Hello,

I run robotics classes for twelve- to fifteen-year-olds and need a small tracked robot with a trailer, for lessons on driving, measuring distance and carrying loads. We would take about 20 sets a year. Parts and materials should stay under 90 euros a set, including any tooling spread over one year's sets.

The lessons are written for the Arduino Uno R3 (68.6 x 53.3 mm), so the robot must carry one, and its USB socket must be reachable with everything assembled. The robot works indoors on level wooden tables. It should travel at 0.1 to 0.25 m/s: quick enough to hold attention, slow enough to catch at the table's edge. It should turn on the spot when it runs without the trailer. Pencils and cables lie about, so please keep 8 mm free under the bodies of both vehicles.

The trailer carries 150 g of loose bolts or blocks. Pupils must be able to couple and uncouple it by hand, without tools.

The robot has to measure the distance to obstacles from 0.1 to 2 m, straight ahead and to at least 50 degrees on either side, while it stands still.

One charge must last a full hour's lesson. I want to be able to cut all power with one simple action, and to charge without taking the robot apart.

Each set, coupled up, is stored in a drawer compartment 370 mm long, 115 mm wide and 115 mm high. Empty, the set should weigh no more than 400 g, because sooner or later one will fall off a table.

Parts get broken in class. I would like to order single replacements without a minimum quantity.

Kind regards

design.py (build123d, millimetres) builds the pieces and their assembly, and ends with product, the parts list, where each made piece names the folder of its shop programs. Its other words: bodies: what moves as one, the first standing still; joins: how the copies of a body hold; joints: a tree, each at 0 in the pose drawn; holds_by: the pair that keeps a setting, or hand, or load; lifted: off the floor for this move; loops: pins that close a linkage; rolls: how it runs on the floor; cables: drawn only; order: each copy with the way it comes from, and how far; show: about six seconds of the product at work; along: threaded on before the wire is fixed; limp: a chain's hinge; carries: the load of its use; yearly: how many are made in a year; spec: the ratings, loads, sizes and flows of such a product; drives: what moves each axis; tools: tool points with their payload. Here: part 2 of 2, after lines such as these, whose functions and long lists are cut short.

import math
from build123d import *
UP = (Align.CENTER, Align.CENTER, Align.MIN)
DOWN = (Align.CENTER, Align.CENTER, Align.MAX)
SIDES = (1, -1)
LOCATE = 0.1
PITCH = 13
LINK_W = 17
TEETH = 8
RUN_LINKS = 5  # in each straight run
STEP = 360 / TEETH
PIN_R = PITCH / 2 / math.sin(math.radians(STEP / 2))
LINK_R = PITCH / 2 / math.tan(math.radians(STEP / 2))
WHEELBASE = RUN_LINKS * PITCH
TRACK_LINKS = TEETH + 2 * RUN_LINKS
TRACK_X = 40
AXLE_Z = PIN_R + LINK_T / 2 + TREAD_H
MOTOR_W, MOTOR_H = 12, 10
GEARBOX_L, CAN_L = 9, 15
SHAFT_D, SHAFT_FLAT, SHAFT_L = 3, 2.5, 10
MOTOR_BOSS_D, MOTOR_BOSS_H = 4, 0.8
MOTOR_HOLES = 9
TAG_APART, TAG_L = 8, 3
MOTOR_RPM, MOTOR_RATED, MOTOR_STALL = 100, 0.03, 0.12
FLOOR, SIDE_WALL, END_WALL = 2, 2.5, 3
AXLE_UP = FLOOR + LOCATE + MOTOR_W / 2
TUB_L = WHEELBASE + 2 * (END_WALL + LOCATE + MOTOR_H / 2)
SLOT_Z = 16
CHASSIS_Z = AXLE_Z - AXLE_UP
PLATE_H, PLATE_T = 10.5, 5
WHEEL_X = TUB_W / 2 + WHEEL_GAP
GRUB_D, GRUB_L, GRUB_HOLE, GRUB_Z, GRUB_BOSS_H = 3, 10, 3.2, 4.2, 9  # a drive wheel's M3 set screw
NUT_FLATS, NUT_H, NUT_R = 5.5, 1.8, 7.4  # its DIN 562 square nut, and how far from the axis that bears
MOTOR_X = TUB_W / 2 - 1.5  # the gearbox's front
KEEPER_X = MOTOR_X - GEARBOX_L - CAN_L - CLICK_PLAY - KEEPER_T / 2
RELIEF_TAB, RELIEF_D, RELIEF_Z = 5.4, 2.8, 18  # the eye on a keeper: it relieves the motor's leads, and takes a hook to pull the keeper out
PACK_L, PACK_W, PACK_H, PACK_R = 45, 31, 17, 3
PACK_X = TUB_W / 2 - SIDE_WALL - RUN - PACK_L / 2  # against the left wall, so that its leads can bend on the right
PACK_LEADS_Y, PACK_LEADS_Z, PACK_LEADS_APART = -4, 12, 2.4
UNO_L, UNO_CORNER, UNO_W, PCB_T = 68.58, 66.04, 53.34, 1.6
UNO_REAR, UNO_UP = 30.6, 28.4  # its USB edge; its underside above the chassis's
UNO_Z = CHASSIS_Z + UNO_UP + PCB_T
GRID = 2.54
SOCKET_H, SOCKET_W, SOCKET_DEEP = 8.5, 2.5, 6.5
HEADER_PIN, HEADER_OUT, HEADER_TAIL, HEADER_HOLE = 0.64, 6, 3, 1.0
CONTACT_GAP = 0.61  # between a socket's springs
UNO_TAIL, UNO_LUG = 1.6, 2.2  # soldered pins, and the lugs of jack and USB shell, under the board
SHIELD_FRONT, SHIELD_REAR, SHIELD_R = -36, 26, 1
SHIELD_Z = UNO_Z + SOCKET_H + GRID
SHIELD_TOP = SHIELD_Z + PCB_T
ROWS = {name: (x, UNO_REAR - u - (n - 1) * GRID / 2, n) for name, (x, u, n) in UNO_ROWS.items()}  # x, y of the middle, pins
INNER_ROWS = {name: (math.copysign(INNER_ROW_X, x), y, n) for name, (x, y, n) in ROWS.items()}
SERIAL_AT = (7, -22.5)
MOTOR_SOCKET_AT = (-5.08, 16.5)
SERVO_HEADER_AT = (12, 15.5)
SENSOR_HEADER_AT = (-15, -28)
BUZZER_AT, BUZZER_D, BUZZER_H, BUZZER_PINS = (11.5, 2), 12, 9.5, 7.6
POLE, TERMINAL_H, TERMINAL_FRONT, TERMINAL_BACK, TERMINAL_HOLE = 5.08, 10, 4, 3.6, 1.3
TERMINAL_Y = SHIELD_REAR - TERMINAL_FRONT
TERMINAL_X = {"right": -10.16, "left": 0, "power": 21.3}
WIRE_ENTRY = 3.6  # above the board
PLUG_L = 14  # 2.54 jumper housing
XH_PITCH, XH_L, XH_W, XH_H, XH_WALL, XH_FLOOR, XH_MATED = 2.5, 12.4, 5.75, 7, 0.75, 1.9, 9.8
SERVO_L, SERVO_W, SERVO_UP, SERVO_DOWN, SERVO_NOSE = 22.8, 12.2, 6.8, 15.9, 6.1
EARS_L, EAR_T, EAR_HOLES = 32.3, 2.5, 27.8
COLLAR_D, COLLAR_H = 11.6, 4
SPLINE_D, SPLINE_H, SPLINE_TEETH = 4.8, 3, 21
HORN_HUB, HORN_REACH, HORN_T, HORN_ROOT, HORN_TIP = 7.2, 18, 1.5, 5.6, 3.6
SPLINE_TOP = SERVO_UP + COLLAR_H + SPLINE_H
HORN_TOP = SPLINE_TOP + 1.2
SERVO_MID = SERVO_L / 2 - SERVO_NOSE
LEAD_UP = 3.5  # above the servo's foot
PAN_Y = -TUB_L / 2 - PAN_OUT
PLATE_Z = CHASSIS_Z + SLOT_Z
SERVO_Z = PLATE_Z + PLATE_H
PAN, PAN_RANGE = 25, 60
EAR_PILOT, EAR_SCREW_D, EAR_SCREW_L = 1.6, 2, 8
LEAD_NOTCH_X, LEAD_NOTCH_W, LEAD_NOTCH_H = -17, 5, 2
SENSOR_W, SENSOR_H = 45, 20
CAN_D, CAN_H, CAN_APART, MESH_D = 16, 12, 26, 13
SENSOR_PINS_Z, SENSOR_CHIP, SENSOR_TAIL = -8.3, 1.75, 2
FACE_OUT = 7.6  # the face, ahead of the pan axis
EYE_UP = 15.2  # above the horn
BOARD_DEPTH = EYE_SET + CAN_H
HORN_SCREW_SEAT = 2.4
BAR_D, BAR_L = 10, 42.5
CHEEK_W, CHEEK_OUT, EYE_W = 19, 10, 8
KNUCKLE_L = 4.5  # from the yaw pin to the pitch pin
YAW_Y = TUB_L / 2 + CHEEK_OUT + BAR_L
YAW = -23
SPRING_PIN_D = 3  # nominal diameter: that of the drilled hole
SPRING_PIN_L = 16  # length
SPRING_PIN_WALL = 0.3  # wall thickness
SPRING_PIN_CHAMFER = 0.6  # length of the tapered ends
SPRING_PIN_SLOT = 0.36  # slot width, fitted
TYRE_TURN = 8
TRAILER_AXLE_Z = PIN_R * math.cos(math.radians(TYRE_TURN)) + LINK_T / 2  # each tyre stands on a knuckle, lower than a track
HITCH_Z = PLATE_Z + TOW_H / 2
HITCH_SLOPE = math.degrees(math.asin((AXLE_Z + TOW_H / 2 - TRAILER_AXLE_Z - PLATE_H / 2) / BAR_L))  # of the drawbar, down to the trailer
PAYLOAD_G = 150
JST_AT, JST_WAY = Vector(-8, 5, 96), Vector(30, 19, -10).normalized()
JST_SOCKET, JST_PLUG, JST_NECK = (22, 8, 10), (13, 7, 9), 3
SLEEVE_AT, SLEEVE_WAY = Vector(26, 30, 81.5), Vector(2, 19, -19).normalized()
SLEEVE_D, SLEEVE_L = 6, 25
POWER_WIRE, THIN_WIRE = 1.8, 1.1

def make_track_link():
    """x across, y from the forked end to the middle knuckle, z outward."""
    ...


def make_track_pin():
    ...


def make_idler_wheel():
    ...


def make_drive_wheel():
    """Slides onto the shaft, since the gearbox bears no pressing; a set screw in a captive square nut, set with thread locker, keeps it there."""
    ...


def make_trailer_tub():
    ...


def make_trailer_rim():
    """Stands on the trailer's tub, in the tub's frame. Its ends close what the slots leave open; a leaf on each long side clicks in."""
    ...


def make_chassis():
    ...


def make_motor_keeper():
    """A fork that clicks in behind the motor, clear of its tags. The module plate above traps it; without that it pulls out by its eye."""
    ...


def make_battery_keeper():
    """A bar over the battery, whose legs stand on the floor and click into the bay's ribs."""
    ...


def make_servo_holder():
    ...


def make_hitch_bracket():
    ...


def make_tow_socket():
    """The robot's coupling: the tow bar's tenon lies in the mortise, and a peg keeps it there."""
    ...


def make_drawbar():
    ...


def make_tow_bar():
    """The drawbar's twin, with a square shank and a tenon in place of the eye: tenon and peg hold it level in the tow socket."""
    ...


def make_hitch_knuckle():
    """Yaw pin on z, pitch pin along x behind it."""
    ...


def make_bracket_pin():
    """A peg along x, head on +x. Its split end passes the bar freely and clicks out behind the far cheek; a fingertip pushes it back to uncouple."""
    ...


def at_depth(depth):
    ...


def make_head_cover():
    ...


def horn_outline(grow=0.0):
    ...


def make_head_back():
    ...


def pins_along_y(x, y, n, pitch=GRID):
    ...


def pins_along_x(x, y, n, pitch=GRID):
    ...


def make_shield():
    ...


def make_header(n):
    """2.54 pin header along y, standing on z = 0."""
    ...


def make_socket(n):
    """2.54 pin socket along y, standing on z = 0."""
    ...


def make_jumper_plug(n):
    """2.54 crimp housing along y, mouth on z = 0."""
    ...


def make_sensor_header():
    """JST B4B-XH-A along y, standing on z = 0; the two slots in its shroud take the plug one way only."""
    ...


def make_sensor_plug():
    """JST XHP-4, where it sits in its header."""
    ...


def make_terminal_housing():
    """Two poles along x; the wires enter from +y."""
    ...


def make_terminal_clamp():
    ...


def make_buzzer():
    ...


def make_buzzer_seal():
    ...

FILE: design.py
def make_battery_socket():
    """JST SM receptacle along x from its wire end."""
    long, wide, high = JST_SOCKET
    with BuildPart() as socket:
        Box(long, wide, high, align=(Align.MIN, Align.CENTER, Align.CENTER))
        with Locations((0.65 * long, -wide / 2, 0)):  # the latch, with its thumb rest
            Box(10, 2.4, 5.5)
            with Locations((0, -1.2, 0)):
                Box(8, 1.2, 3.5, mode=Mode.SUBTRACT)
        with Locations((0.65 * long + 5, -wide / 2, 0)):  # its tongue, which reaches over the plug
            Box(0.35 * long - 5 + JST_NECK + 4, 1.2, 3.5, align=(Align.MIN, Align.MAX, Align.CENTER))
        with Locations((long, 0, 0)):
            Box(16, wide - 2, high - 2, mode=Mode.SUBTRACT)
        with Locations((0, 0, 1.25), (0, 0, -1.25)):
            Box(4, 2.1, 2.1, mode=Mode.SUBTRACT)
    return socket.part


def make_battery_plug():
    """JST SM plug, where it sits in the receptacle."""
    long, wide, high = JST_PLUG
    start = JST_SOCKET[0] + JST_NECK
    with BuildPart() as plug:
        with Locations((start, 0, 0)):
            Box(long, wide, high, align=(Align.MIN, Align.CENTER, Align.CENTER))
            Box(JST_NECK + 8, JST_SOCKET[1] - 2, JST_SOCKET[2] - 2, align=(Align.MAX, Align.CENTER, Align.CENTER))
            with Locations((long / 2, -wide / 2, 0)):
                Box(long - 5, 1, high - 4, mode=Mode.SUBTRACT)
            with Locations((long, 0, 1.25), (long, 0, -1.25)):
                Box(4, 2.1, 2.1, mode=Mode.SUBTRACT)
    return plug.part


def make_shrink_sleeve():
    with BuildPart() as sleeve:
        with BuildSketch(Plane.YZ):
            with GridLocations(0, SLEEVE_D / 2, 1, 2):  # shrunk into a crease between its two wires
                Circle(SLEEVE_D / 3)
            SlotOverall(SLEEVE_D - 1, POWER_WIRE + 0.2, rotation=90, mode=Mode.SUBTRACT)
        extrude(amount=SLEEVE_L)
    return sleeve.part


# ---------------------------------------------------------------- bought: controller, top face on z = 0

def uno(u, v, z=0):
    return (v - UNO_W / 2, UNO_REAR - u, z)


def make_controller_board():
    outline = ((0, 0), (UNO_CORNER, 0), (UNO_CORNER, 2.54), (UNO_L, 5.08), (UNO_L, 37.85), (UNO_CORNER, 40.39), (UNO_CORNER, 51.82), (64.52, UNO_W), (0, UNO_W))
    with BuildPart() as board:
        with BuildSketch():
            Polygon(*[uno(u, v)[:2] for u, v in outline], align=None)
            with Locations(uno(13.97, 2.54), uno(15.24, 50.8), uno(66.04, 7.62), uno(66.04, 35.56)):
                Circle(1.6, mode=Mode.SUBTRACT)
        extrude(amount=PCB_T, dir=(0, 0, -1))
        with BuildSketch(Plane.XY.offset(-PCB_T)):  # soldered tails of the sockets, the processor and the programming header
            rows = [*ROWS.values(), *[(*uno(46.7, 16.4 + s * 1.5 * GRID)[:2], 14) for s in SIDES], *[(*uno(64.9, 27.9 + k * GRID)[:2], 2) for k in (-1, 0, 1)]]
            with Locations(*[pin for row in rows for pin in pins_along_y(*row)]):
                Rectangle(HEADER_PIN, HEADER_PIN)
        extrude(amount=-UNO_TAIL)
        with BuildSketch(Plane.XY.offset(-PCB_T)):  # lugs of the jack and of the USB shell
            with Locations(*[uno(u, v)[:2] for u, v in ((5.5, 7.7), (11.5, 7.7), (8.5, 3.4), (4, 32.1), (4, 44.1), (7, 36.9), (7, 39.3))]):
                Circle(1)
        extrude(amount=-UNO_LUG)
    return board.part


def make_controller_sockets():
    """Pin sockets, barrel jack, processor, regulator and USB chip."""
    with BuildPart() as parts:
        for x, y, n in ROWS.values():
            with Locations((x, y)):
                Box(SOCKET_W, n * GRID, SOCKET_H, align=UP)
            with Locations(*[(px, py, SOCKET_H) for px, py in pins_along_y(x, y, n)]):
                Box(CONTACT_GAP, HEADER_PIN, SOCKET_DEEP, align=DOWN, mode=Mode.SUBTRACT)
        with Locations(uno(4.8, 7.7)):
            Box(9, 13.4, 10.8, align=UP)
        with Locations(uno(-1.9, 7.7, 6.3)):
            Cylinder(3.15, 18, rotation=(90, 0, 0), mode=Mode.SUBTRACT)
        with Locations(uno(46.7, 16.4)):
            Box(10, 35.6, 4, align=UP)
            Box(7.2, 34.8, 7.5, align=UP)
        with Locations(uno(7.7, 17.5)):
            Box(6.5, 3.5, 1.7, align=UP)
        with Locations(uno(20, 34.5)):
            Box(5, 5, 1, align=UP)
        with Locations(uno(64.9, 27.9)):
            Box(3 * GRID, 2 * GRID, GRID, align=UP)
    return parts.part


def make_controller_cans():
    """USB B shell, capacitors, crystal and reset button."""
    with BuildPart() as parts:
        with Locations(uno(1.8, 38.1)):
            Box(12, 16.2, 10.8, align=UP)
        with Locations(uno(-6.3, 38.1, 5.6)):
            Box(8.5, 17, 7.8, mode=Mode.SUBTRACT)
        with Locations(uno(18.5, 9.1), uno(25.4, 9.1)):
            Cylinder(3.15, 5.6, align=UP)
        with BuildSketch():
            with Locations(uno(18.8, 26.2)):
                SlotOverall(11, 4.5, rotation=90)
        extrude(amount=3.5)
        with Locations(uno(6.3, 48.5)):
            Box(6, 6, 2.5, align=UP)
            Cylinder(1.6, 3.6, align=UP)
    return parts.part


# ---------------------------------------------------------------- bought: sensor, in the head's frame

def make_sensor_board():
    """The stock module with its angled header unsoldered, since that would point down into the servo."""
    rear = BOARD_DEPTH + PCB_T
    with BuildPart() as board:
        with BuildSketch(at_depth(BOARD_DEPTH)):
            Rectangle(SENSOR_W, SENSOR_H)
            with GridLocations(SENSOR_W - 3.5, SENSOR_H - 3.5, 2, 2):
                Circle(0.9, mode=Mode.SUBTRACT)
            with Locations(*pins_along_x(0, SENSOR_PINS_Z, 4)):
                Circle(HEADER_HOLE / 2, mode=Mode.SUBTRACT)
        extrude(amount=-PCB_T)
        with BuildSketch(at_depth(rear)):  # its three chips
            with GridLocations(CAN_APART / 2, 0, 3, 1):
                Rectangle(4, 9)
        extrude(amount=-SENSOR_CHIP)
        with BuildSketch(at_depth(rear)):  # the cans' soldered tails
            with GridLocations(CAN_APART, 0, 2, 1), GridLocations(10, 0, 2, 1):
                Circle(0.6)
        extrude(amount=-SENSOR_TAIL)
        with BuildSketch(at_depth(BOARD_DEPTH)):  # its crystal
            with Locations((0, 7.5)):
                SlotOverall(10.5, 4)
        extrude(amount=3.5)
    return board.part


def make_sensor_can():
    """Axis z, foot on z = 0."""
    with BuildPart() as can:
        Cylinder(CAN_D / 2, CAN_H, align=UP)
        fillet(can.edges().sort_by(Axis.Z)[-1], 0.5)
        with Locations((0, 0, CAN_H)):
            Hole(MESH_D / 2, 1.2)
    return can.part


def make_sensor_mesh():
    with BuildPart() as mesh:
        with BuildSketch(Plane.XY.offset(CAN_H - 1.2)):
            Circle(MESH_D / 2)
        extrude(amount=0.7)
        with BuildSketch(Plane.XY.offset(CAN_H - 0.5)):
            with Locations(*[p for p in HexLocations(0.62, 13, 13).local_locations if p.position.length < MESH_D / 2 - 0.7]):
                Circle(0.45)
        extrude(amount=-0.3, mode=Mode.SUBTRACT)
    return mesh.part


# ---------------------------------------------------------------- bought: servo, ears' underside on z = 0, output on the z axis

def make_servo_case():
    with BuildPart() as case:
        with BuildSketch(Plane.XY.offset(-SERVO_DOWN)):
            with Locations((0, SERVO_MID)):
                RectangleRounded(SERVO_W, SERVO_L, 0.6)
        extrude(amount=SERVO_DOWN + SERVO_UP)
        for z in (-1.5, 4.5 - SERVO_DOWN):  # seams between lid, middle and floor
            with BuildSketch(Plane.XY.offset(z)):
                with Locations((0, SERVO_MID)):
                    Rectangle(SERVO_W + 1, SERVO_L + 1)
                    Rectangle(SERVO_W - 0.5, SERVO_L - 0.5, mode=Mode.SUBTRACT)
            extrude(amount=0.25, mode=Mode.SUBTRACT)
        with BuildSketch():
            with Locations((0, SERVO_MID)):
                RectangleRounded(SERVO_W, EARS_L, 0.6)
                with GridLocations(0, EAR_HOLES, 1, 2):
                    Circle(EAR_SCREW_D / 2, mode=Mode.SUBTRACT)
                with GridLocations(0, EARS_L, 1, 2):
                    Rectangle(1.2, EARS_L - EAR_HOLES, mode=Mode.SUBTRACT)
        extrude(amount=EAR_T)
        with BuildSketch(Plane.XY.offset(SERVO_UP)):
            Circle(COLLAR_D / 2)
            with Locations((0, 6.2)):
                Circle(2.8)
        extrude(amount=COLLAR_H)
        with Locations((0, 0, SERVO_UP + COLLAR_H)):
            Hole(SPLINE_D / 2 + 0.05, 4)
        with Locations((0, -SERVO_NOSE, LEAD_UP - SERVO_DOWN)):
            Box(3 * THIN_WIRE + 0.8, 2, THIN_WIRE + 0.5, mode=Mode.SUBTRACT)
    return case.part


def spline_outline():
    with BuildSketch() as outline:
        Polygon(*[Vector(SPLINE_D / 2 - 0.25 * (k % 2), 0).rotate(Axis.Z, k * 180 / SPLINE_TEETH) for k in range(2 * SPLINE_TEETH)], align=None)
    return outline.sketch


def make_servo_output():
    teeth = spline_outline()
    with BuildPart() as output:
        with Locations((0, 0, SERVO_UP)):
            Cylinder(SPLINE_D / 2, COLLAR_H + 0.3, align=UP)
        extrude(Pos(0, 0, SPLINE_TOP) * teeth, amount=0.3 - SPLINE_H)
        with Locations((0, 0, SPLINE_TOP)):
            Hole(1, 5)
    return output.part


def make_servo_horn():
    arm, teeth = horn_outline(), spline_outline()
    with BuildPart() as horn:
        with Locations((0, 0, HORN_TOP)):
            Cylinder(HORN_HUB / 2, HORN_TOP - SPLINE_TOP + SPLINE_H - 0.5, align=DOWN)
        extrude(Pos(0, 0, HORN_TOP) * arm, amount=-HORN_T)
        extrude(Pos(0, 0, SPLINE_TOP) * teeth, amount=-SPLINE_H, mode=Mode.SUBTRACT)
        with Locations((0, 0, HORN_TOP)):
            Hole(1.15)
            with Locations(*[(0, y) for y in range(6, 17, 2)]):
                Hole(0.5)
    return horn.part


# ---------------------------------------------------------------- bought: gear motor, front on z = 0, shaft toward +z

def make_gear_motor():
    with BuildPart() as motor:
        with BuildSketch(Plane.XY.offset(-GEARBOX_L)):
            Circle(MOTOR_W / 2)
            Rectangle(MOTOR_W, MOTOR_H, mode=Mode.INTERSECT)
        extrude(amount=-CAN_L)
        with Locations((0, 0, -GEARBOX_L - CAN_L)):
            Cylinder(2.5, 1.2, align=DOWN)
            with GridLocations(TAG_APART, 0, 2, 1):
                Box(0.4, 1.8, TAG_L, align=DOWN)
    return motor.part


def make_gearbox():
    """Three brass plates on two posts, with the spur stages between them."""
    with BuildPart() as box:
        for z, thick in ((0, 1.5), (-5, 0.8), (0.8 - GEARBOX_L, 0.8)):
            with BuildSketch(Plane.XY.offset(z)):
                RectangleRounded(MOTOR_W, MOTOR_H, 0.6)
            extrude(amount=-thick)
        with Locations((4.4, -3.4), (-4.4, 3.4)):
            Cylinder(1.2, GEARBOX_L, align=DOWN)
        for x, y, r, z, thick in ((-2.9, -2.2, 2.5, -3.6, 1), (2.9, 2.2, 2.5, -6.2, 0.8), (-2.9, -2.2, 2.5, -7.2, 0.8)):
            with Locations((x, y, z)):
                Cylinder(r, thick, align=DOWN)
            with Locations((x, y, -1)):
                Cylinder(0.5, GEARBOX_L - 1.5, align=DOWN)
        Cylinder(MOTOR_BOSS_D / 2, MOTOR_BOSS_H, align=UP)
        Cylinder(SHAFT_D / 2 + 0.03, 4, mode=Mode.SUBTRACT)
        with GridLocations(MOTOR_HOLES, 0, 2, 1):
            Cylinder(0.8, 3, mode=Mode.SUBTRACT)
    return box.part


def make_motor_shaft():
    with BuildPart() as shaft:
        with Locations((0, 0, -3.4)):
            Cylinder(SHAFT_D / 2, SHAFT_L + 3.4, align=UP)
            Cylinder(2.9, 1.8, align=UP)  # last gear
        with Locations((0, SHAFT_FLAT - SHAFT_D / 2, MOTOR_BOSS_H + 0.2)):
            Box(SHAFT_D, SHAFT_D, SHAFT_L, align=(Align.CENTER, Align.MIN, Align.MIN), mode=Mode.SUBTRACT)
    return shaft.part


# ---------------------------------------------------------------- bought: battery and fasteners

def make_battery():
    """Underside on z = 0; the leads leave it toward -x."""
    with BuildPart() as pack:
        Box(PACK_L, PACK_W, PACK_H, align=UP)
        fillet(pack.edges().filter_by(Axis.X), PACK_R)
        fillet(pack.faces().filter_by(Axis.X).edges(), 1)
        with Locations(*[(-PACK_L / 2, PACK_LEADS_Y + s * PACK_LEADS_APART / 2, PACK_LEADS_Z) for s in SIDES]):
            Cylinder(POWER_WIRE / 2 + LOCATE, 3, rotation=(0, 90, 0), mode=Mode.SUBTRACT)
    return pack.part


def pan_screw(d, length, head_d, head_h, point):
    with BuildPart() as screw:
        Cylinder(head_d / 2, head_h, align=UP)
        fillet(screw.edges().sort_by(Axis.Z)[-1], head_h / 2)
        with BuildSketch(Plane.XZ):
            Polygon((0, 0), (d / 2, 0), (d / 2, point - length), (max(d / 2 - point, 0.2), -length), (0, -length), align=None)
        revolve(axis=Axis.Z)
        with Locations((0, 0, head_h)):
            Box(d, 0.5, head_h, mode=Mode.SUBTRACT)
            Box(0.5, d, head_h, mode=Mode.SUBTRACT)
    return screw.part


def make_ear_screw():
    return pan_screw(EAR_SCREW_D, EAR_SCREW_L, 4, 1.4, 1)


def make_horn_screw():
    return pan_screw(2, 8, 4, 1.6, 0.25)


def make_set_screw():
    """ISO 4026, its top on z = 0."""
    with BuildPart() as screw:
        Cylinder(GRUB_D / 2, GRUB_L, align=DOWN)
        chamfer(screw.edges().filter_by(GeomType.CIRCLE).sort_by(Axis.Z)[0], 0.35)
        with BuildSketch():
            RegularPolygon(0.75, 6, major_radius=False)
        extrude(amount=-2, mode=Mode.SUBTRACT)
    return screw.part


def make_spring_pin_pin():
    with BuildPart() as pin:
        with Locations((0, 0, -SPRING_PIN_L / 2)):
            Cylinder(SPRING_PIN_D / 2, SPRING_PIN_L)
            chamfer(pin.edges().filter_by(GeomType.CIRCLE), SPRING_PIN_CHAMFER, 0.5 * SPRING_PIN_WALL)
            Cylinder(SPRING_PIN_D / 2 - SPRING_PIN_WALL, SPRING_PIN_L, mode=Mode.SUBTRACT)
        with Locations((0, -SPRING_PIN_D / 2, -SPRING_PIN_L / 2)):
            Box(SPRING_PIN_SLOT, SPRING_PIN_D, SPRING_PIN_L, mode=Mode.SUBTRACT)
    return pin.part


def make_square_nut():
    """DIN 562, its bearing face on z = 0."""
    with BuildPart() as nut:
        Box(NUT_FLATS, NUT_FLATS, NUT_H, align=UP)
        chamfer(nut.edges().filter_by(Axis.Z), 0.2)
        Cylinder(GRUB_D / 2, NUT_H, align=UP, mode=Mode.SUBTRACT)
    return nut.part


# ---------------------------------------------------------------- places

def heading(at, way):
    """x along the way, y level."""
    return Location(Plane(at, x_dir=way, z_dir=way.cross(Vector(0, 0, 1).cross(way))))


def ring(first, count):
    return [Rot(first + (k + 0.5) * STEP, 0, 0) * Pos(0, 0, LINK_R) for k in range(count)]


def track(side):
    """From the top run forward, round the front wheel, along the floor and up the rear wheel."""
    middle = Pos(side * TRACK_X, 0, AXLE_Z)
    half = [*[Pos(0, (WHEELBASE - PITCH) / 2 - k * PITCH, PIN_R) for k in range(RUN_LINKS)], *[Pos(0, -WHEELBASE / 2, 0) * p for p in ring(0, TEETH // 2)]]
    return [middle * Rot(turn, 0, 0) * p for turn in (0, 180) for p in half]


def on_axle(side):
    return Rot(0, side * 90, 0)


CHASSIS = Pos(0, 0, CHASSIS_Z)
SERVO = Pos(0, PAN_Y, SERVO_Z)
HORN = SERVO * Rot(0, 0, PAN)
HEAD = HORN * Pos(0, -FACE_OUT, HORN_TOP + EYE_UP)
CANS = [HEAD * Pos(s * CAN_APART / 2, BOARD_DEPTH, 0) * Rot(90, 0, 0) for s in SIDES]
MOTORS = [Pos(s * MOTOR_X, s * WHEELBASE / 2, AXLE_Z) * on_axle(s) for s in SIDES]
SHAFTS = [place * Rot(0, 0, s * 90) for place, s in zip(MOTORS, SIDES)]  # flat and set screw upward, where a key reaches
KEEPERS = [Pos(s * KEEPER_X, s * WHEELBASE / 2, CHASSIS_Z + FLOOR) * Location(Plane.YZ) for s in SIDES]
BATTERY = Pos(PACK_X, 0, CHASSIS_Z + FLOOR)
KNUCKLE = Pos(0, YAW_Y, HITCH_Z) * Rot(0, 0, YAW)
DRAWBAR = KNUCKLE * Pos(0, KNUCKLE_L, 0) * Rot(-HITCH_SLOPE, 0, 0)
TRAILER_PIN = DRAWBAR * Pos(0, BAR_L, 0) * Rot(HITCH_SLOPE, 0, 0)
TRAILER_BRACKET = TRAILER_PIN * Pos(0, CHEEK_OUT, -PLATE_H / 2)
TRAILER = TRAILER_BRACKET * Pos(0, TUB_L / 2, -SLOT_Z)
TRAILER_CORNERS = {"front left": (1, -1), "rear left": (1, 1), "front right": (-1, -1), "rear right": (-1, 1)}
TRAILER_AXLES = [(side, TRAILER * Pos(0, end * WHEELBASE / 2, AXLE_UP) * Rot(TYRE_TURN, 0, 0)) for side, end in TRAILER_CORNERS.values()]
LINKS = [*track(1), *track(-1), *[axle * Pos(side * TRACK_X, 0, 0) * p for side, axle in TRAILER_AXLES for p in ring(0, TEETH)]]
JST, SLEEVE = heading(JST_AT, JST_WAY), heading(SLEEVE_AT, SLEEVE_WAY)
ON_SHIELD = Pos(0, 0, SHIELD_TOP)
SENSOR_ENDS = [ON_SHIELD * Pos(*SENSOR_HEADER_AT), HEAD * Pos(0, BOARD_DEPTH + PCB_T, SENSOR_PINS_Z) * Rot(-90, 0, 0) * Rot(0, 0, -90)]
ACROSS = Rot(0, 0, 90)

if __name__ == "__main__":
    link, pin, idler, driver = make_track_link(), make_track_pin(), make_idler_wheel(), make_drive_wheel()
    keeper, sensor_header, sensor_plug = make_motor_keeper(), make_sensor_header(), make_sensor_plug()
    fork_pin, bracket_pin, set_screw, nut = make_spring_pin_pin(), make_bracket_pin(), make_set_screw(), make_square_nut()
    motor, gearbox, shaft = make_gear_motor(), make_gearbox(), make_motor_shaft()
    can, mesh, ear_screw = make_sensor_can(), make_sensor_mesh(), make_ear_screw()
    housing, clamp = make_terminal_housing(), make_terminal_clamp()
    header = {n: make_header(n) for n in (3, 6, 8, 10)}
    socket = {n: make_socket(n) for n in (4, 6, 8, 10)}
    under = {name: Pos(x, y, SHIELD_Z) * Rot(0, 180, 0) * header[n] for name, (x, y, n) in ROWS.items()}
    over = {name: ON_SHIELD * Pos(x, y) * socket[n] for name, (x, y, n) in INNER_ROWS.items()}
    assembly = Compound(children=[
        CHASSIS * make_chassis(),  # Chassis-1
        *[place * motor for place in MOTORS],  # Motor
        *[place * gearbox for place in MOTORS],  # Gearbox
        *[place * shaft for place in SHAFTS],  # Motor shaft
        *[place * keeper for place in KEEPERS],  # Motor keeper
        *[place * Pos(0, 0, WHEEL_X - MOTOR_X) * driver for place in SHAFTS],  # Drive wheel
        *[place * Pos(0, SHAFT_FLAT - SHAFT_D / 2 + GRUB_L, WHEEL_X - MOTOR_X + GRUB_Z) * Rot(-90, 0, 0) * set_screw for place in SHAFTS],  # Set screw
        *[place * Pos(0, NUT_R, WHEEL_X - MOTOR_X + GRUB_Z) * Rot(90, 0, 0) * nut for place in SHAFTS],  # Square nut
        *[Pos(s * WHEEL_X, -s * WHEELBASE / 2, AXLE_Z) * on_axle(s) * idler for s in SIDES],  # Idler wheel
        *[axle * Pos(side * WHEEL_X, 0, 0) * on_axle(side) * idler for side, axle in TRAILER_AXLES],  # Idler wheel
        *[place * link for place in LINKS],  # Track link
        *[place * Pos(0, -PITCH / 2, 0) * pin for place in LINKS],  # Track pin
        BATTERY * make_battery(),  # Battery-1
        BATTERY * make_battery_keeper(),  # Battery keeper-1
        JST * make_battery_socket(),  # Battery socket-1
        JST * make_battery_plug(),  # Battery plug-1
        SLEEVE * make_shrink_sleeve(),  # Shrink sleeve-1
        Pos(0, 0, UNO_Z) * make_controller_board(),  # Controller board-1
        Pos(0, 0, UNO_Z) * make_controller_sockets(),  # Controller sockets-1
        Pos(0, 0, UNO_Z) * make_controller_cans(),  # Controller cans-1
        Pos(0, 0, SHIELD_Z) * make_shield(),  # Motor shield-1
        under["high"],  # Header 10 way-1
        under["low"],  # Header 8 way-1
        under["power"],  # Header 8 way-2
        under["analog"],  # Header 6 way-1
        over["high"],  # Socket 10 way-1
        over["low"],  # Socket 8 way-1
        over["power"],  # Socket 8 way-2
        over["analog"],  # Socket 6 way-1
        ON_SHIELD * Pos(*SERIAL_AT) * ACROSS * socket[6],  # Socket 6 way-2
        ON_SHIELD * Pos(*MOTOR_SOCKET_AT) * ACROSS * socket[4],  # Socket 4 way-1
        ON_SHIELD * Pos(*SERVO_HEADER_AT) * header[3],  # Servo header-1
        *[place * sensor_header for place in SENSOR_ENDS],  # Sensor header
        *[ON_SHIELD * Pos(x, TERMINAL_Y) * housing for x in TERMINAL_X.values()],  # Terminal block
        *[ON_SHIELD * Pos(*pole) * clamp for x in TERMINAL_X.values() for pole in pins_along_x(x, TERMINAL_Y, 2, POLE)],  # Terminal clamp
        ON_SHIELD * Pos(*BUZZER_AT) * make_buzzer(),  # Buzzer-1
        ON_SHIELD * Pos(*BUZZER_AT) * make_buzzer_seal(),  # Buzzer seal-1
        ON_SHIELD * Pos(*SERVO_HEADER_AT, GRID) * make_jumper_plug(3),  # Servo plug-1
        *[place * sensor_plug for place in SENSOR_ENDS],  # Sensor plug
        Pos(0, -TUB_L / 2, PLATE_Z) * make_servo_holder(),  # Servo holder-1
        SERVO * make_servo_case(),  # Servo case-1
        HORN * make_servo_output(),  # Servo output-1
        HORN * make_servo_horn(),  # Servo horn-1
        *[SERVO * Pos(0, SERVO_MID - s * EAR_HOLES / 2, EAR_T) * ear_screw for s in SIDES],  # Ear screw
        HORN * Pos(0, 0, HORN_TOP + HORN_SCREW_SEAT) * make_horn_screw(),  # Horn screw-1
        HEAD * make_head_back(),  # Head back-1
        HEAD * make_head_cover(),  # Head cover-1
        HEAD * make_sensor_board(),  # Sensor board-1
        *[place * can for place in CANS],  # Sensor can
        *[place * mesh for place in CANS],  # Sensor mesh
        Pos(0, TUB_L / 2, PLATE_Z) * Rot(0, 0, 180) * make_tow_socket(),  # Tow socket-1
        TRAILER_BRACKET * make_hitch_bracket(),  # Hitch bracket-1
        Pos(0, YAW_Y, HITCH_Z) * Rot(0, 0, 180) * Rot(0, 90, 0) * make_tow_bar(),  # Tow bar-1
        KNUCKLE * make_hitch_knuckle(),  # Hitch knuckle-1
        DRAWBAR * make_drawbar(),  # Drawbar-1
        Pos(0, YAW_Y - BAR_L, HITCH_Z) * Rot(0, 0, 180) * bracket_pin,  # Bracket pin-1
        Pos(0, YAW_Y, HITCH_Z + SPRING_PIN_L / 2) * fork_pin,  # Fork pin-1
        DRAWBAR * Pos(SPRING_PIN_L / 2, 0, 0) * Rot(0, 90, 0) * fork_pin,  # Fork pin-2
        TRAILER_PIN * bracket_pin,  # Bracket pin-2
        TRAILER * make_trailer_tub(),  # Trailer tub-1
        TRAILER * make_trailer_rim(),  # Trailer rim-1
    ])


# ---------------------------------------------------------------- the product

def printed(folder, colour, material="PLA"):
    return {"folder": folder, "material": material, "finish": colour}


def bought(name, material, finish, grams, **more):
    return {"bought": name, "material": material, "finish": finish, "grams": grams, **more}


WHITE, GREY, ORANGE, BLACK = "white plastic", "#6b6e6c plastic", "#ff8c0a plastic", "black plastic"
MOTOR_NAME = "gear motor GA12-N20, 6 V 0.4 A, 100 rpm, 150:1 open spur gearbox"
SERVO_NAME = "micro servo SG90, 5 V 0.7 A, 0.15 N m, with horn"
UNO_NAME = "controller board Arduino Uno R3, 5 V 50 mA"
SENSOR_NAME = "ultrasonic distance sensor HC-SR04, 5 V 15 mA"
CELL_NAME = "rechargeable lithium polymer pack 2S 803040, 7.4 V 1 Ah, 3 A, with protection and balancing board, thermistor and leads"
JST_NAME = "inline plug and socket JST SM, 2 poles, 3 A"
TERMINAL_NAME = "screw terminal KF301, 2 poles at 5.08 mm, 10 A"
BUZZER_NAME = "buzzer 12 mm, 5 V 30 mA"

pieces = {
    "Chassis": printed("chassis", WHITE, "PETG"),  # the motors warm it, and its catches bend across the layers
    "Trailer tub": printed("trailer_tub", WHITE),
    "Trailer rim": printed("trailer_rim", WHITE),
    "Head cover": printed("head_cover", WHITE),
    "Head back": printed("head_back", GREY),
    "Servo holder": printed("servo_holder", GREY),
    "Motor keeper": printed("motor_keeper", GREY, "PETG"),  # it stands at the motor's brush end
    "Battery keeper": printed("battery_keeper", GREY),
    "Drive wheel": printed("drive_wheel", GREY),
    "Idler wheel": printed("idler_wheel", GREY),
    "Track link": printed("track_link", ORANGE),
    "Track pin": {"folder": "track_pin", "material": "PLA", "finish": GREY, "set": True},
    "Hitch bracket": printed("hitch_bracket", GREY),
    "Tow socket": printed("tow_socket", GREY, "PETG"),  # it lies over the left motor
    "Tow bar": printed("tow_bar", GREY),
    "Hitch knuckle": printed("hitch_knuckle", GREY),
    "Drawbar": printed("drawbar", GREY),
    "Bracket pin": printed("bracket_pin", GREY, "PETG"),  # its prongs bend at every coupling
    "Motor shield": {"folder": "motor_shield", "material": "FR4", "finish": "#123c5a plastic"},
    "Motor": bought(MOTOR_NAME, "steel", "zinc steel", 5.5),
    "Gearbox": bought(MOTOR_NAME, "brass", "brass", 3.5),
    "Motor shaft": bought(MOTOR_NAME, "steel", "steel", 1),
    "Servo case": bought(SERVO_NAME, "pc", "#1535b5 plastic", 8.3),
    "Servo output": bought(SERVO_NAME, "pom", WHITE, 0.3, threads=[{"male": False, "d": 2, "pitch": 0.4, "from": [0, 0, SPLINE_TOP], "to": [0, 0, SPLINE_TOP - 5]}]),
    "Servo horn": bought(SERVO_NAME, "pom", WHITE, 0.4),
    "Controller board": bought(UNO_NAME, "FR4", "#10283c plastic", 12),
    "Controller sockets": bought(UNO_NAME, "pbt", BLACK, 8),
    "Controller cans": bought(UNO_NAME, "steel", "nickel", 5),
    "Sensor board": bought(SENSOR_NAME, "FR4", "#1848a0 plastic", 4.5),
    "Sensor can": bought(SENSOR_NAME, "aluminium", "aluminium", 1.9),
    "Sensor mesh": bought(SENSOR_NAME, "steel", "blackened steel", 0.1),
    "Battery": bought(CELL_NAME, "pouch cells in pvc film", "#20242c plastic", 44),
    "Battery socket": bought(JST_NAME, "pa66", BLACK, 1.2),
    "Battery plug": bought(JST_NAME, "pa66", BLACK, 0.9),
    "Shrink sleeve": bought("heat-shrink sleeve 6 mm", "polyolefin", "black rubber", 0.4),
    **{f"Header {n} way": bought(f"pin header 1x{n}, 2.54 mm pitch, straight", "pbt, brass pins", BLACK, 0.06 * n) for n in (6, 8, 10)},
    **{f"Socket {n} way": bought(f"pin header, female 1x{n}, 2.54 mm pitch, 8.5 mm high", "pbt, bronze contacts", BLACK, 0.06 * n) for n in (4, 6, 8, 10)},
    "Servo header": bought("pin header 1x3, 2.54 mm pitch, straight", "pbt, brass pins", BLACK, 0.2),
    "Sensor header": bought("keyed pin header JST XH B4B-XH-A, 1x4, 2.5 mm pitch, straight", "pa66, brass pins", WHITE, 0.35),
    "Servo plug": bought("jumper plug 1x3, 2.54 mm pitch", "pa66", BLACK, 0.4),
    "Sensor plug": bought("keyed plug JST XHP-4, 1x4, 2.5 mm pitch", "pa66", WHITE, 0.4),
    "Terminal block": bought(TERMINAL_NAME, "pa66", "#1560d0 plastic", 0.5),
    "Terminal clamp": bought(TERMINAL_NAME, "brass, tinned", "tin", 0.6),
    "Buzzer": bought(BUZZER_NAME, "ppo", BLACK, 1.6),
    "Buzzer seal": bought(BUZZER_NAME, "pet", WHITE, 0.02),
    "Set screw": {"bought": "ISO4026 M3x10"},
    "Square nut": bought("thin square nut DIN 562 M3", "steel", "zinc steel", 0.35, threads=[{"male": False, "d": GRUB_D, "pitch": 0.5, "from": [0, 0, 0], "to": [0, 0, NUT_H]}]),
    "Fork pin": bought("slotted spring pin ISO 13337 3 x 16, light duty, 3.5 kN", "spring steel", "oiled spring steel", 0.298, flexible=True),
    "Ear screw": bought("pan-head tapping screw 2x8, as packed with micro servos", "steel", "zinc steel", 0.25, threads=[{"male": True, "d": EAR_SCREW_D, "pitch": -0.8, "from": [0, 0, 0], "to": [0, 0, -EAR_SCREW_L]}]),
    "Horn screw": {"bought": "ISO7045 M2x8"},
}


def at(place, x=0, y=0, z=0):
    return [round(v, 3) for v in (place * Pos(x, y, z)).position]


def way(place, x=0, y=0, z=0):
    return [round(v, 5) for v in (place * Pos(x, y, z)).position - place.position]


def named(piece, numbers):
    return [f"{piece}-{n}" for n in numbers]


# Link numbers of the two tracks and the four tyres. Each link holds the pin of its number, and the next link swings on it.
TRACKS = [range(1 + k * TRACK_LINKS, 1 + (k + 1) * TRACK_LINKS) for k in range(2)]
TYRES = [range(1 + 2 * TRACK_LINKS + k * TEETH, 1 + 2 * TRACK_LINKS + (k + 1) * TEETH) for k in range(4)]
SEATED = (TRACK_LINKS - TEETH // 2, RUN_LINKS)
CHAINS = [[numbers[(first + k) % TRACK_LINKS] for k in range(TRACK_LINKS)] for numbers, first in zip(TRACKS, SEATED)]
TRAILER_WHEELS = [f"trailer {corner}" for corner in TRAILER_CORNERS]
SENSOR = ["Sensor board-1", *named("Sensor can", (1, 2)), *named("Sensor mesh", (1, 2))]
CONTROLLER = ["Controller board-1", "Controller sockets-1", "Controller cans-1"]
HEADERS = ["Header 10 way-1", "Header 8 way-1", "Header 8 way-2", "Header 6 way-1"]
SOCKETS = ["Socket 10 way-1", "Socket 8 way-1", "Socket 8 way-2", "Socket 6 way-1", "Socket 6 way-2", "Socket 4 way-1"]
YAW_STOP, PITCH_STOP, TIP_DOWN, TIP_UP = 51, 51, 103, 91  # tipped up, the trailer's rim meets the tow bar's fork
SHOW_TURNS, SHOW_SPEED = [(k + 0.5) * STEP for k in range(TEETH // 2)], 90
Z_UP, Z_DOWN = [0, 0, 1], [0, 0, -1]
INSULATION = {"red": "#d22a20", "black": "black", "orange": "#ff8c1a", "brown": "#6a3418", "yellow": "#e6c81e", "green": "#1e8c3c"}


def put(copies, start, travel, **more):
    return {"put": copies, "from": start, "travel": travel, **more}


def lean(n, turn):
    """How far link n has swung about x once the wheels have turned so far: only while it lies on a wheel."""
    place = (n - 1) % TRACK_LINKS + turn / STEP + 0.5
    halves, rest = divmod(place, TRACK_LINKS / 2)
    return 180 * halves + STEP * min(max(rest - RUN_LINKS, 0), TEETH / 2)


def driven(turn):
    """All that moves when both motors have turned so far."""
    bend = lambda n, angle: (lean(n, angle) - lean(n - 1, angle)) % 180
    return {"left drive": turn,
            **{name: round(turn * TEETH * PITCH / (2 * math.pi * TRAILER_AXLE_Z), 1) for name in TRAILER_WHEELS},
            **{f"link {n}": round(bend(n, turn) - bend(n, 0), 2) for links in CHAINS for n in links[1:]}}


def tow(*turns):
    """The robot drives from turn to turn of its wheels; the trailer swings into line as it is pulled."""
    return [{"move": {**driven(turn), "hitch yaw": round(-YAW * turn / 360, 1)}, "seconds": abs(turn - before) / SHOW_SPEED, "steady": True} for before, turn in zip(turns, turns[1:])]


def chain(numbers, outward):
    """The links go on the teeth; each pin is pushed in, point first, against a stop block, and headed with a hot iron."""
    # A track is pinned on the bench but for its last pin, which is headed below the tub, where the iron reaches both ends
    return [*[put([f"Track link-{n}"], way(LINKS[n - 1], z=1), 10) for n in numbers], put(named("Track pin", numbers), outward, LINK_W + 4)]


def wire(d, finish, *stations):
    """A station is (point, direction) on the chassis, or (point, direction, body)."""
    return {"d": d, "finish": f"{INSULATION[finish]} plastic", "through": [[body[0] if body else "chassis", [round(v, 2) for v in point], [round(v, 3) for v in Vector(*to).normalized()]] for point, to, *body in stations]}


def in_tub(x, y, up):
    return (x, y, CHASSIS_Z + up)


def battery_lead(s, finish):
    """s: -1 the red lead, 1 the black. Out of the right window, through the plug, into the power terminal."""
    x, y, up = PACK_X - PACK_L / 2, PACK_LEADS_Y + s * PACK_LEADS_APART / 2, FLOOR + PACK_LEADS_Z
    g, end = s * 1.1, JST_SOCKET[0] + JST_NECK + JST_PLUG[0]
    pole, entry = TERMINAL_X["power"] - s * POLE / 2, SHIELD_TOP + WIRE_ENTRY
    return [wire(POWER_WIRE, finish,
                 (in_tub(x + 1, y, up), (-1, 0, 0)), (in_tub(-24.3, y, up + 6), (-0.1, 0, 1)), (in_tub(-26.6, y, 25), (-1, 0, 1.2)), (in_tub(-29.4, y, 33), Z_UP), ((-29, y + 1.5, 73), (0.1, 0, 1)),
                 ((-20, 0.5 + g, 91 + 0.6 * g), (1, 0.4, 0.8)), (at(JST, -1, 0, s * 1.25), JST_WAY), (at(JST, 2, 0, s * 1.25), JST_WAY)),
            wire(POWER_WIRE, finish,
                 (at(JST, end - 2, 0, s * 1.25), JST_WAY), (at(JST, end, 0, s * 1.25), JST_WAY), (at(SLEEVE, 0, 0, s), SLEEVE_WAY), (at(SLEEVE, SLEEVE_L, 0, s), SLEEVE_WAY),
                 ((26.5 - g, 50.5 + g, 57.5), (-0.3, 0, -1)), ((pole + 1.5, 43.5, 51), (-0.2, -1, 0)), ((pole, SHIELD_REAR + 1, entry), (0, -1, 0)), ((pole, TERMINAL_Y, entry), (0, -1, 0)))]

def motor_lead(side, tag, finish):
    """tag: 1 the upper, -1 the lower. Back through the keeper's eye, round the battery, out of the right window and behind the boards into the terminal."""
    tip, y, g = side * (MOTOR_X - GEARBOX_L - CAN_L - TAG_L), side * WHEELBASE / 2, tag * (THIN_WIRE + 0.1) / 2
    low, eye = AXLE_UP + tag * TAG_APART / 2, FLOOR + RELIEF_Z - g
    pole, entry = TERMINAL_X["left" if side > 0 else "right"] + tag * POLE / 2, SHIELD_TOP + WIRE_ENTRY
    lane = side * (THIN_WIRE + 0.1) + g  # the four leads lie side by side
    relief = [(in_tub(tip, y, low), (-side, 0, 0)), (in_tub(tip - side * (eye - low) / 2, y, (low + eye) / 2), Z_UP), (in_tub(tip, y, eye), (side, 0, 0)), (in_tub(tip + side * 4, y, eye), (side, 0, 0))]
    if side > 0:
        inside = [(in_tub(10, 27, eye + 0.5), (0, -1, 0.1)), (in_tub(3, 22.5, eye + 1), (-1, 0, 0.1)), (in_tub(-12, 19 + g, 22), (-1, -0.5, 0.2))]
    else:
        inside = [(in_tub(-19.5 + g, -20, 22.5), (-0.1, 1, 0.1)), (in_tub(-20.5 + g, 4, 23.5), (0, 1, 0))]
    return wire(THIN_WIRE, finish, *relief, *inside, (in_tub(-26, 11 + lane, 24.3), (-1, 0, 0.15)), (in_tub(-30.5, 12 + lane, 29.5), (0, 0.3, 1)),
                ((-30, 24, SHIELD_Z + 1 - lane), (0.1, 1, 0.3)), ((-23, 33.5 + lane, SHIELD_TOP + 1.5 - lane), (1, 0.2, 0.1)),
                ((pole - 5, 34 + lane, entry), (1, 0, 0)), ((pole, SHIELD_REAR + 1.5, entry), (0, -1, 0)), ((pole, TERMINAL_Y, entry), (0, -1, 0)))


def servo_lead(k, finish):
    """Back under the servo, over the holder's plate, along the left wall, out of its window and up to the plug."""
    g, foot, notch = k * (THIN_WIRE + 0.05), SERVO_Z - SERVO_DOWN, SERVO_Z - LEAD_NOTCH_H / 2
    x, y, top = *SERVO_HEADER_AT, SHIELD_TOP + GRID + PLUG_L
    return wire(THIN_WIRE, finish,
                ((-g, PAN_Y - SERVO_NOSE + 1, foot + LEAD_UP), (0, -1, 0)), ((-g - 0.5, PAN_Y - 9.5, foot - 0.7), (-0.2, 0, -1)), ((-g - 3, PAN_Y - 5, foot - 4.8), (-0.5, 1, 0)),
                ((LEAD_NOTCH_X - g, -48, PLATE_Z + 1), (-0.2, 0.3, 1)), ((LEAD_NOTCH_X - g, -TUB_L / 2 - 1, notch), (0, 1, 0)), ((LEAD_NOTCH_X - g, -TUB_L / 2 + 6, notch), (0, 1, 0)),
                ((2, -25 + g, notch - 1), (1, 0.2, 0)), ((21.5 - g, -9, notch - 0.5), (0.1, 1, 0)), ((22 - g, 5, notch - 0.5), (0.1, 1, 0)),
                ((26.5, 12 + g, notch), (1, 0.5, 0.2)), ((30, 16 + g, UNO_Z + 1), (0.1, 0.5, 1)), ((30, 19 + g, SHIELD_TOP), Z_UP),
                ((25, 17 + g, top - 0.5), (-0.7, -0.1, 1)), ((x + 4.5, y + 1.6 * g, top + 4.2), (-1, 0, 0)), ((x, y + k * GRID, top), Z_DOWN), ((x, y + k * GRID, top - 2), Z_DOWN))


def sensor_lead(k, finish):
    """From the head's plug in a loose bight, which pays out as the head pans, to the shield."""
    g, (x, y), top = k * (THIN_WIRE + 0.2), SENSOR_HEADER_AT, SHIELD_TOP + XH_MATED
    mouth, back = BOARD_DEPTH + PCB_T + XH_MATED, way(HEAD, y=1)
    low = at(HEAD, z=SENSOR_PINS_Z)[2]
    return wire(THIN_WIRE, finish,
                (at(HEAD, k * XH_PITCH, mouth - 2, SENSOR_PINS_Z), back, "head"), (at(HEAD, k * XH_PITCH, mouth, SENSOR_PINS_Z), back, "head"),
                ((-17, -43 + g, low), (-1, 0, 0), "head"), ((-48, -34 + g, low + 6), (0, 0.5, 1)),
                ((x - 4.5, y + 1.6 * g, top + 4.5), (1, 0, 0)), ((x, y + k * XH_PITCH, top), Z_DOWN), ((x, y + k * XH_PITCH, top - 2), Z_DOWN))


order = [
    {"put": ["Chassis-1"]},
    *[step for n, s in zip((1, 2), SIDES) for step in (
        {"put": [f"Motor-{n}", f"Gearbox-{n}", f"Motor shaft-{n}"], "path": [[-s * 20, 0, 0], [0, 0, 40]]},
        put([f"Motor keeper-{n}"], Z_UP, 35),
        {"group": f"drive wheel {n}", "steps": [{"put": [f"Drive wheel-{n}"]}, put([f"Square nut-{n}"], [-s, 0, 0], 10)]},
        put([f"@drive wheel {n}"], [s, 0, 0], 15),
        put([f"Set screw-{n}"], Z_UP, 30),
        put([f"Idler wheel-{n}"], [s, 0, 0], 20),
        *chain(TRACKS[n - 1], [s, 0, 0]))],
    put(["Battery-1"], Z_UP, 35),
    put(["Battery keeper-1"], Z_UP, 35),
    put(["Tow socket-1"], Z_UP, 25),
    {"group": "servo", "steps": [{"put": ["Servo holder-1"]}, put(["Servo case-1", "Servo output-1"], [-1, 0, 0], 25), put(named("Ear screw", (1, 2)), Z_UP, 15), put(["Servo horn-1"], Z_UP, 6)]},
    put(["@servo"], Z_UP, 30),
    {"put": CONTROLLER, "path": [[0, 85, 0], [0, 0, 20]]},
    {"group": "shield", "steps": [
        {"put": ["Motor shield-1"]},
        *[put([copy], Z_UP, 10) for copy in (*SOCKETS, "Servo header-1", "Sensor header-1")],
        *[put([f"Terminal block-{n}", *named("Terminal clamp", (2 * n - 1, 2 * n))], Z_UP, 15) for n in (1, 2, 3)],
        put(["Buzzer-1", "Buzzer seal-1"], Z_UP, 15),
        put(HEADERS, Z_DOWN, 10)]},
    put(["@shield"], Z_UP, 20),
    put(["Head back-1"], Z_UP, 10),
    put(["Horn screw-1"], Z_UP, 30),
    # The sensor's own angled header is unsoldered, and the keyed one is soldered into the same four holes from behind
    {"group": "sensor", "steps": [{"put": SENSOR}, put(["Sensor header-2"], way(HEAD, y=1), 10)]},
    put(["@sensor"], way(HEAD, y=-1), 30),
    put(["Head cover-1"], way(HEAD, y=-1), 20),
    put(["Sensor plug-2"], way(HEAD, y=1), 8),
    put(["Servo plug-1", "Sensor plug-1"], Z_UP, 10),
    put(["Battery socket-1", "Battery plug-1"], Z_UP, 10),
    put(["Shrink sleeve-1"], Z_UP, 10),
    {"group": "hitch", "steps": [
        {"put": ["Tow bar-1"]},
        put(["Hitch knuckle-1"], [0, 1, 0], 15),
        put(["Fork pin-1"], Z_UP, 20),
        put(["Drawbar-1"], way(DRAWBAR, y=1), 15),
        put(["Fork pin-2"], way(DRAWBAR, x=1), 20)]},
    put(["@hitch"], [0, 1, 0], 25),
    put(["Bracket pin-1"], [-1, 0, 0], 25),
    {"group": "trailer", "steps": [
        {"put": ["Trailer tub-1"]},
        put(["Hitch bracket-1"], Z_UP, 20),
        put(["Trailer rim-1"], Z_UP, 30),
        *[step for k, (side, _) in enumerate(TRAILER_AXLES) for step in (
            {"group": TRAILER_WHEELS[k], "steps": [{"put": [f"Idler wheel-{k + 3}"]}, *chain(TYRES[k], way(TRAILER, x=side))]},
            put([f"@{TRAILER_WHEELS[k]}"], way(TRAILER, x=side), 20))]]},
    put(["@trailer"], way(TRAILER, y=1), 20),
    put(["Bracket pin-2"], way(TRAILER, x=1), 25),
]

product = {
    "name": "Tracked robot with larger frame and trailer",
    "yearly": 20,
    "pieces": pieces,
    "bodies": {
        "chassis": ["Chassis-1"],
        "left drive wheel": ["Drive wheel-1", "Set screw-1", "Square nut-1", "Motor shaft-1", f"Track link-{CHAINS[0][0]}", f"Track pin-{CHAINS[0][0]}"],
        "right drive wheel": ["Drive wheel-2", "Set screw-2", "Square nut-2", "Motor shaft-2", f"Track link-{CHAINS[1][0]}", f"Track pin-{CHAINS[1][0]}"],
        **{f"link {n}": [f"Track link-{n}", f"Track pin-{n}"] for links in CHAINS for n in links[1:]},
        "left idler": ["Idler wheel-1"],
        "right idler": ["Idler wheel-2"],
        "head": ["Head back-1", "Head cover-1", "Servo output-1", "Servo horn-1", "Horn screw-1", "Sensor header-2", "Sensor plug-2", *SENSOR],
        "knuckle": ["Hitch knuckle-1"],
        "drawbar": ["Drawbar-1", "Fork pin-2"],
        "trailer": ["Trailer tub-1", "Trailer rim-1", "Hitch bracket-1", "Bracket pin-2"],
        **{name: [f"Idler wheel-{k + 3}", *named("Track link", TYRES[k]), *named("Track pin", TYRES[k])] for k, name in enumerate(TRAILER_WHEELS)},
    },
    "joins": [
        *[[f"Track pin-{n}", f"Track link-{n}", "stake"] for n in range(1, len(LINKS) + 1)],
        *[[copy, "Chassis-1", "snap"] for copy in ("Motor keeper-1", "Motor keeper-2", "Battery keeper-1", "Controller board-1", "Servo holder-1", "Tow socket-1")],
        ["Hitch bracket-1", "Trailer tub-1", "snap"],
        ["Trailer rim-1", "Trailer tub-1", "snap"],
        ["Head cover-1", "Head back-1", "snap"],
        *[[f"Idler wheel-{n}", "Chassis-1" if n < 3 else "Trailer tub-1", "snap"] for n in range(1, 7)],
        *[[copy, "Controller board-1", "solder"] for copy in CONTROLLER[1:]],
        ["Bracket pin-1", "Tow socket-1", "snap"], ["Bracket pin-2", "Hitch bracket-1", "snap"],
        ["Fork pin-1", "Tow bar-1", "press"], ["Fork pin-2", "Drawbar-1", "press"],
        ["Sensor header-2", "Sensor board-1", "solder"],
        *[[copy, "Motor shield-1", "solder"] for copy in (*HEADERS, *SOCKETS, "Servo header-1", "Sensor header-1", "Buzzer-1", *named("Terminal clamp", range(1, 7)))],
        # Headers and plugs are held by their sockets' contact springs, and pull off by hand
        *[[copy, "Controller sockets-1", "press"] for copy in HEADERS],
        ["Servo plug-1", "Servo header-1", "press"], *[[f"Sensor plug-{n}", f"Sensor header-{n}", "press"] for n in (1, 2)],
    ],
    "joints": [
        *[{"name": f"{side} drive", "type": "hinge", "on": "chassis", "moves": f"{side} drive wheel", "at": [s * TRACK_X, s * WHEELBASE / 2, AXLE_Z], "axis": [1, 0, 0]} for side, s in zip(("left", "right"), SIDES)],
        *[{"name": f"{side} idler", "type": "hinge", "on": "chassis", "moves": f"{side} idler", "at": [s * TRACK_X, -s * WHEELBASE / 2, AXLE_Z], "axis": [1, 0, 0]} for side, s in zip(("left", "right"), SIDES)],
        # A free link folds further than the step that it makes on a wheel
        *[{"name": f"link {n}", "type": "hinge", "on": f"link {before}" if before != links[0] else f"{side} drive wheel", "moves": f"link {n}", "at": at(LINKS[n - 1], y=PITCH / 2), "axis": [1, 0, 0], "range": [-STEP, STEP], "limp": True}
          for side, links in zip(("left", "right"), CHAINS) for before, n in zip(links, links[1:])],
        {"name": "head pan", "type": "hinge", "on": "chassis", "moves": "head", "at": at(SERVO, z=SPLINE_TOP), "axis": Z_UP, "range": [-PAN_RANGE - PAN, PAN_RANGE - PAN]},
        {"name": "hitch yaw", "type": "hinge", "on": "chassis", "moves": "knuckle", "at": at(KNUCKLE), "axis": Z_UP, "range": [-YAW_STOP - YAW, YAW_STOP - YAW]},
        # Both pitch pins swing freely: the floor under robot and trailer sets them
        {"name": "hitch pitch", "type": "hinge", "on": "knuckle", "moves": "drawbar", "at": at(DRAWBAR), "axis": way(DRAWBAR, x=1), "range": [-PITCH_STOP, PITCH_STOP], "lifted": True, "holds_by": "load"},
        {"name": "trailer pitch", "type": "hinge", "on": "drawbar", "moves": "trailer", "at": at(TRAILER_PIN), "axis": way(TRAILER, x=1), "range": [-TIP_DOWN, TIP_UP], "lifted": True, "holds_by": "load"},
        *[{"name": name, "type": "hinge", "on": "trailer", "moves": name, "at": at(axle, x=side * TRACK_X), "axis": way(TRAILER, x=1)} for name, (side, axle) in zip(TRAILER_WHEELS, TRAILER_AXLES)],
    ],
    "loops": [{"between": [f"link {links[-1]}", f"{side} drive wheel"], "at": at(LINKS[links[0] - 1], y=PITCH / 2), "axis": [1, 0, 0]} for side, links in zip(("left", "right"), CHAINS)],
    "drives": [
        *[{"joint": f"{side} drive", "by": [f"Gearbox-{n}", f"Motor shaft-{n}"], "rated": MOTOR_RATED, "peak": MOTOR_STALL, "speed": 6 * MOTOR_RPM} for side, n in (("left", 1), ("right", 2))],
        {"joint": "head pan", "by": ["Servo case-1", "Servo output-1"], "rated": 0.05, "peak": 0.15, "speed": 500},
    ],
    # The wheels roll on their tracks, not on the floor, and the robot steers by running its two drives at different speeds
    "rolls": {"along": [0, -1, 0], "driven_by": "left drive", "wheels": [["left drive", "Drive wheel-1"], ["right drive", "Drive wheel-2"], ["left idler", "Idler wheel-1"], ["right idler", "Idler wheel-2"]]},
    # Rails:  7.4 V (6.4 to 8.4), 0.5 A running, 1.5 A with all stalled: 3 A pack, JST plug (the only switch), terminal J1, 1.5 A resettable fuse,
    #         and a diode that trips it if the leads are swapped; feeds the bridge, which leaves the motors 6 V from a full pack, and the converter
    #         5 V, 2 A: the shield's step-down converter; feeds the bridge's logic, servo, sensor, buzzer and, through a diode, the Uno's 5 V pin
    # Left motor, 0.4 A stalled:  L298P bridge B (2 A), speed D3, direction D12, current A1; terminal J2, red and black 26 AWG leads
    # Right motor, 0.4 A stalled: L298P bridge A (2 A), speed D11, direction D13, current A0; terminal J3, red and black 26 AWG leads
    #         The program stops a motor that draws over 0.25 A for a second.
    # Pan servo, 0.7 A stalled:   pulse from D9; header J12, brown, red and orange lead; 5 V is its middle pin, so a plug turned round does no harm
    # Range sensor, 15 mA:        trigger D7, echo D8; header J13, a four-wire lead with a keyed plug at each end
    # The pack stays in the robot: an 8.4 V charging lead goes on its JST plug. All leads leave the tub by its windows, clear of the boards' slide.
    "cables": [
        *battery_lead(-1, "red"), *battery_lead(1, "black"),
        *[motor_lead(side, tag, finish) for side in SIDES for tag, finish in ((1, "red"), (-1, "black"))],
        *[servo_lead(k, finish) for k, finish in ((-1, "orange"), (0, "red"), (1, "brown"))],
        *[sensor_lead(k, finish) for k, finish in ((-1.5, "red"), (-0.5, "yellow"), (0.5, "green"), (1.5, "black"))],
    ],
    "order": order,
    "show": [
        {"move": {"head pan": -PAN}, "seconds": 0.4},
        *tow(0, *SHOW_TURNS),
        {"move": {"head pan": -PAN_RANGE - PAN}, "seconds": 0.6},
        {"move": {"head pan": PAN_RANGE - PAN}, "seconds": 1},
        {"move": {"head pan": 0}, "seconds": 0.4},
        *tow(*reversed(SHOW_TURNS), 0),
    ],
    "tools": [{"on": "Trailer tub-1", "at": at(TRAILER, z=FLOOR), "payload_kg": PAYLOAD_G / 1000}],
    "carries": [{"on": ["Trailer tub-1"], "newtons": PAYLOAD_G / 100}],
    "spec": {"grams": 356, "volts": 7.4, "watts": 4, "run_hours": 1},
}
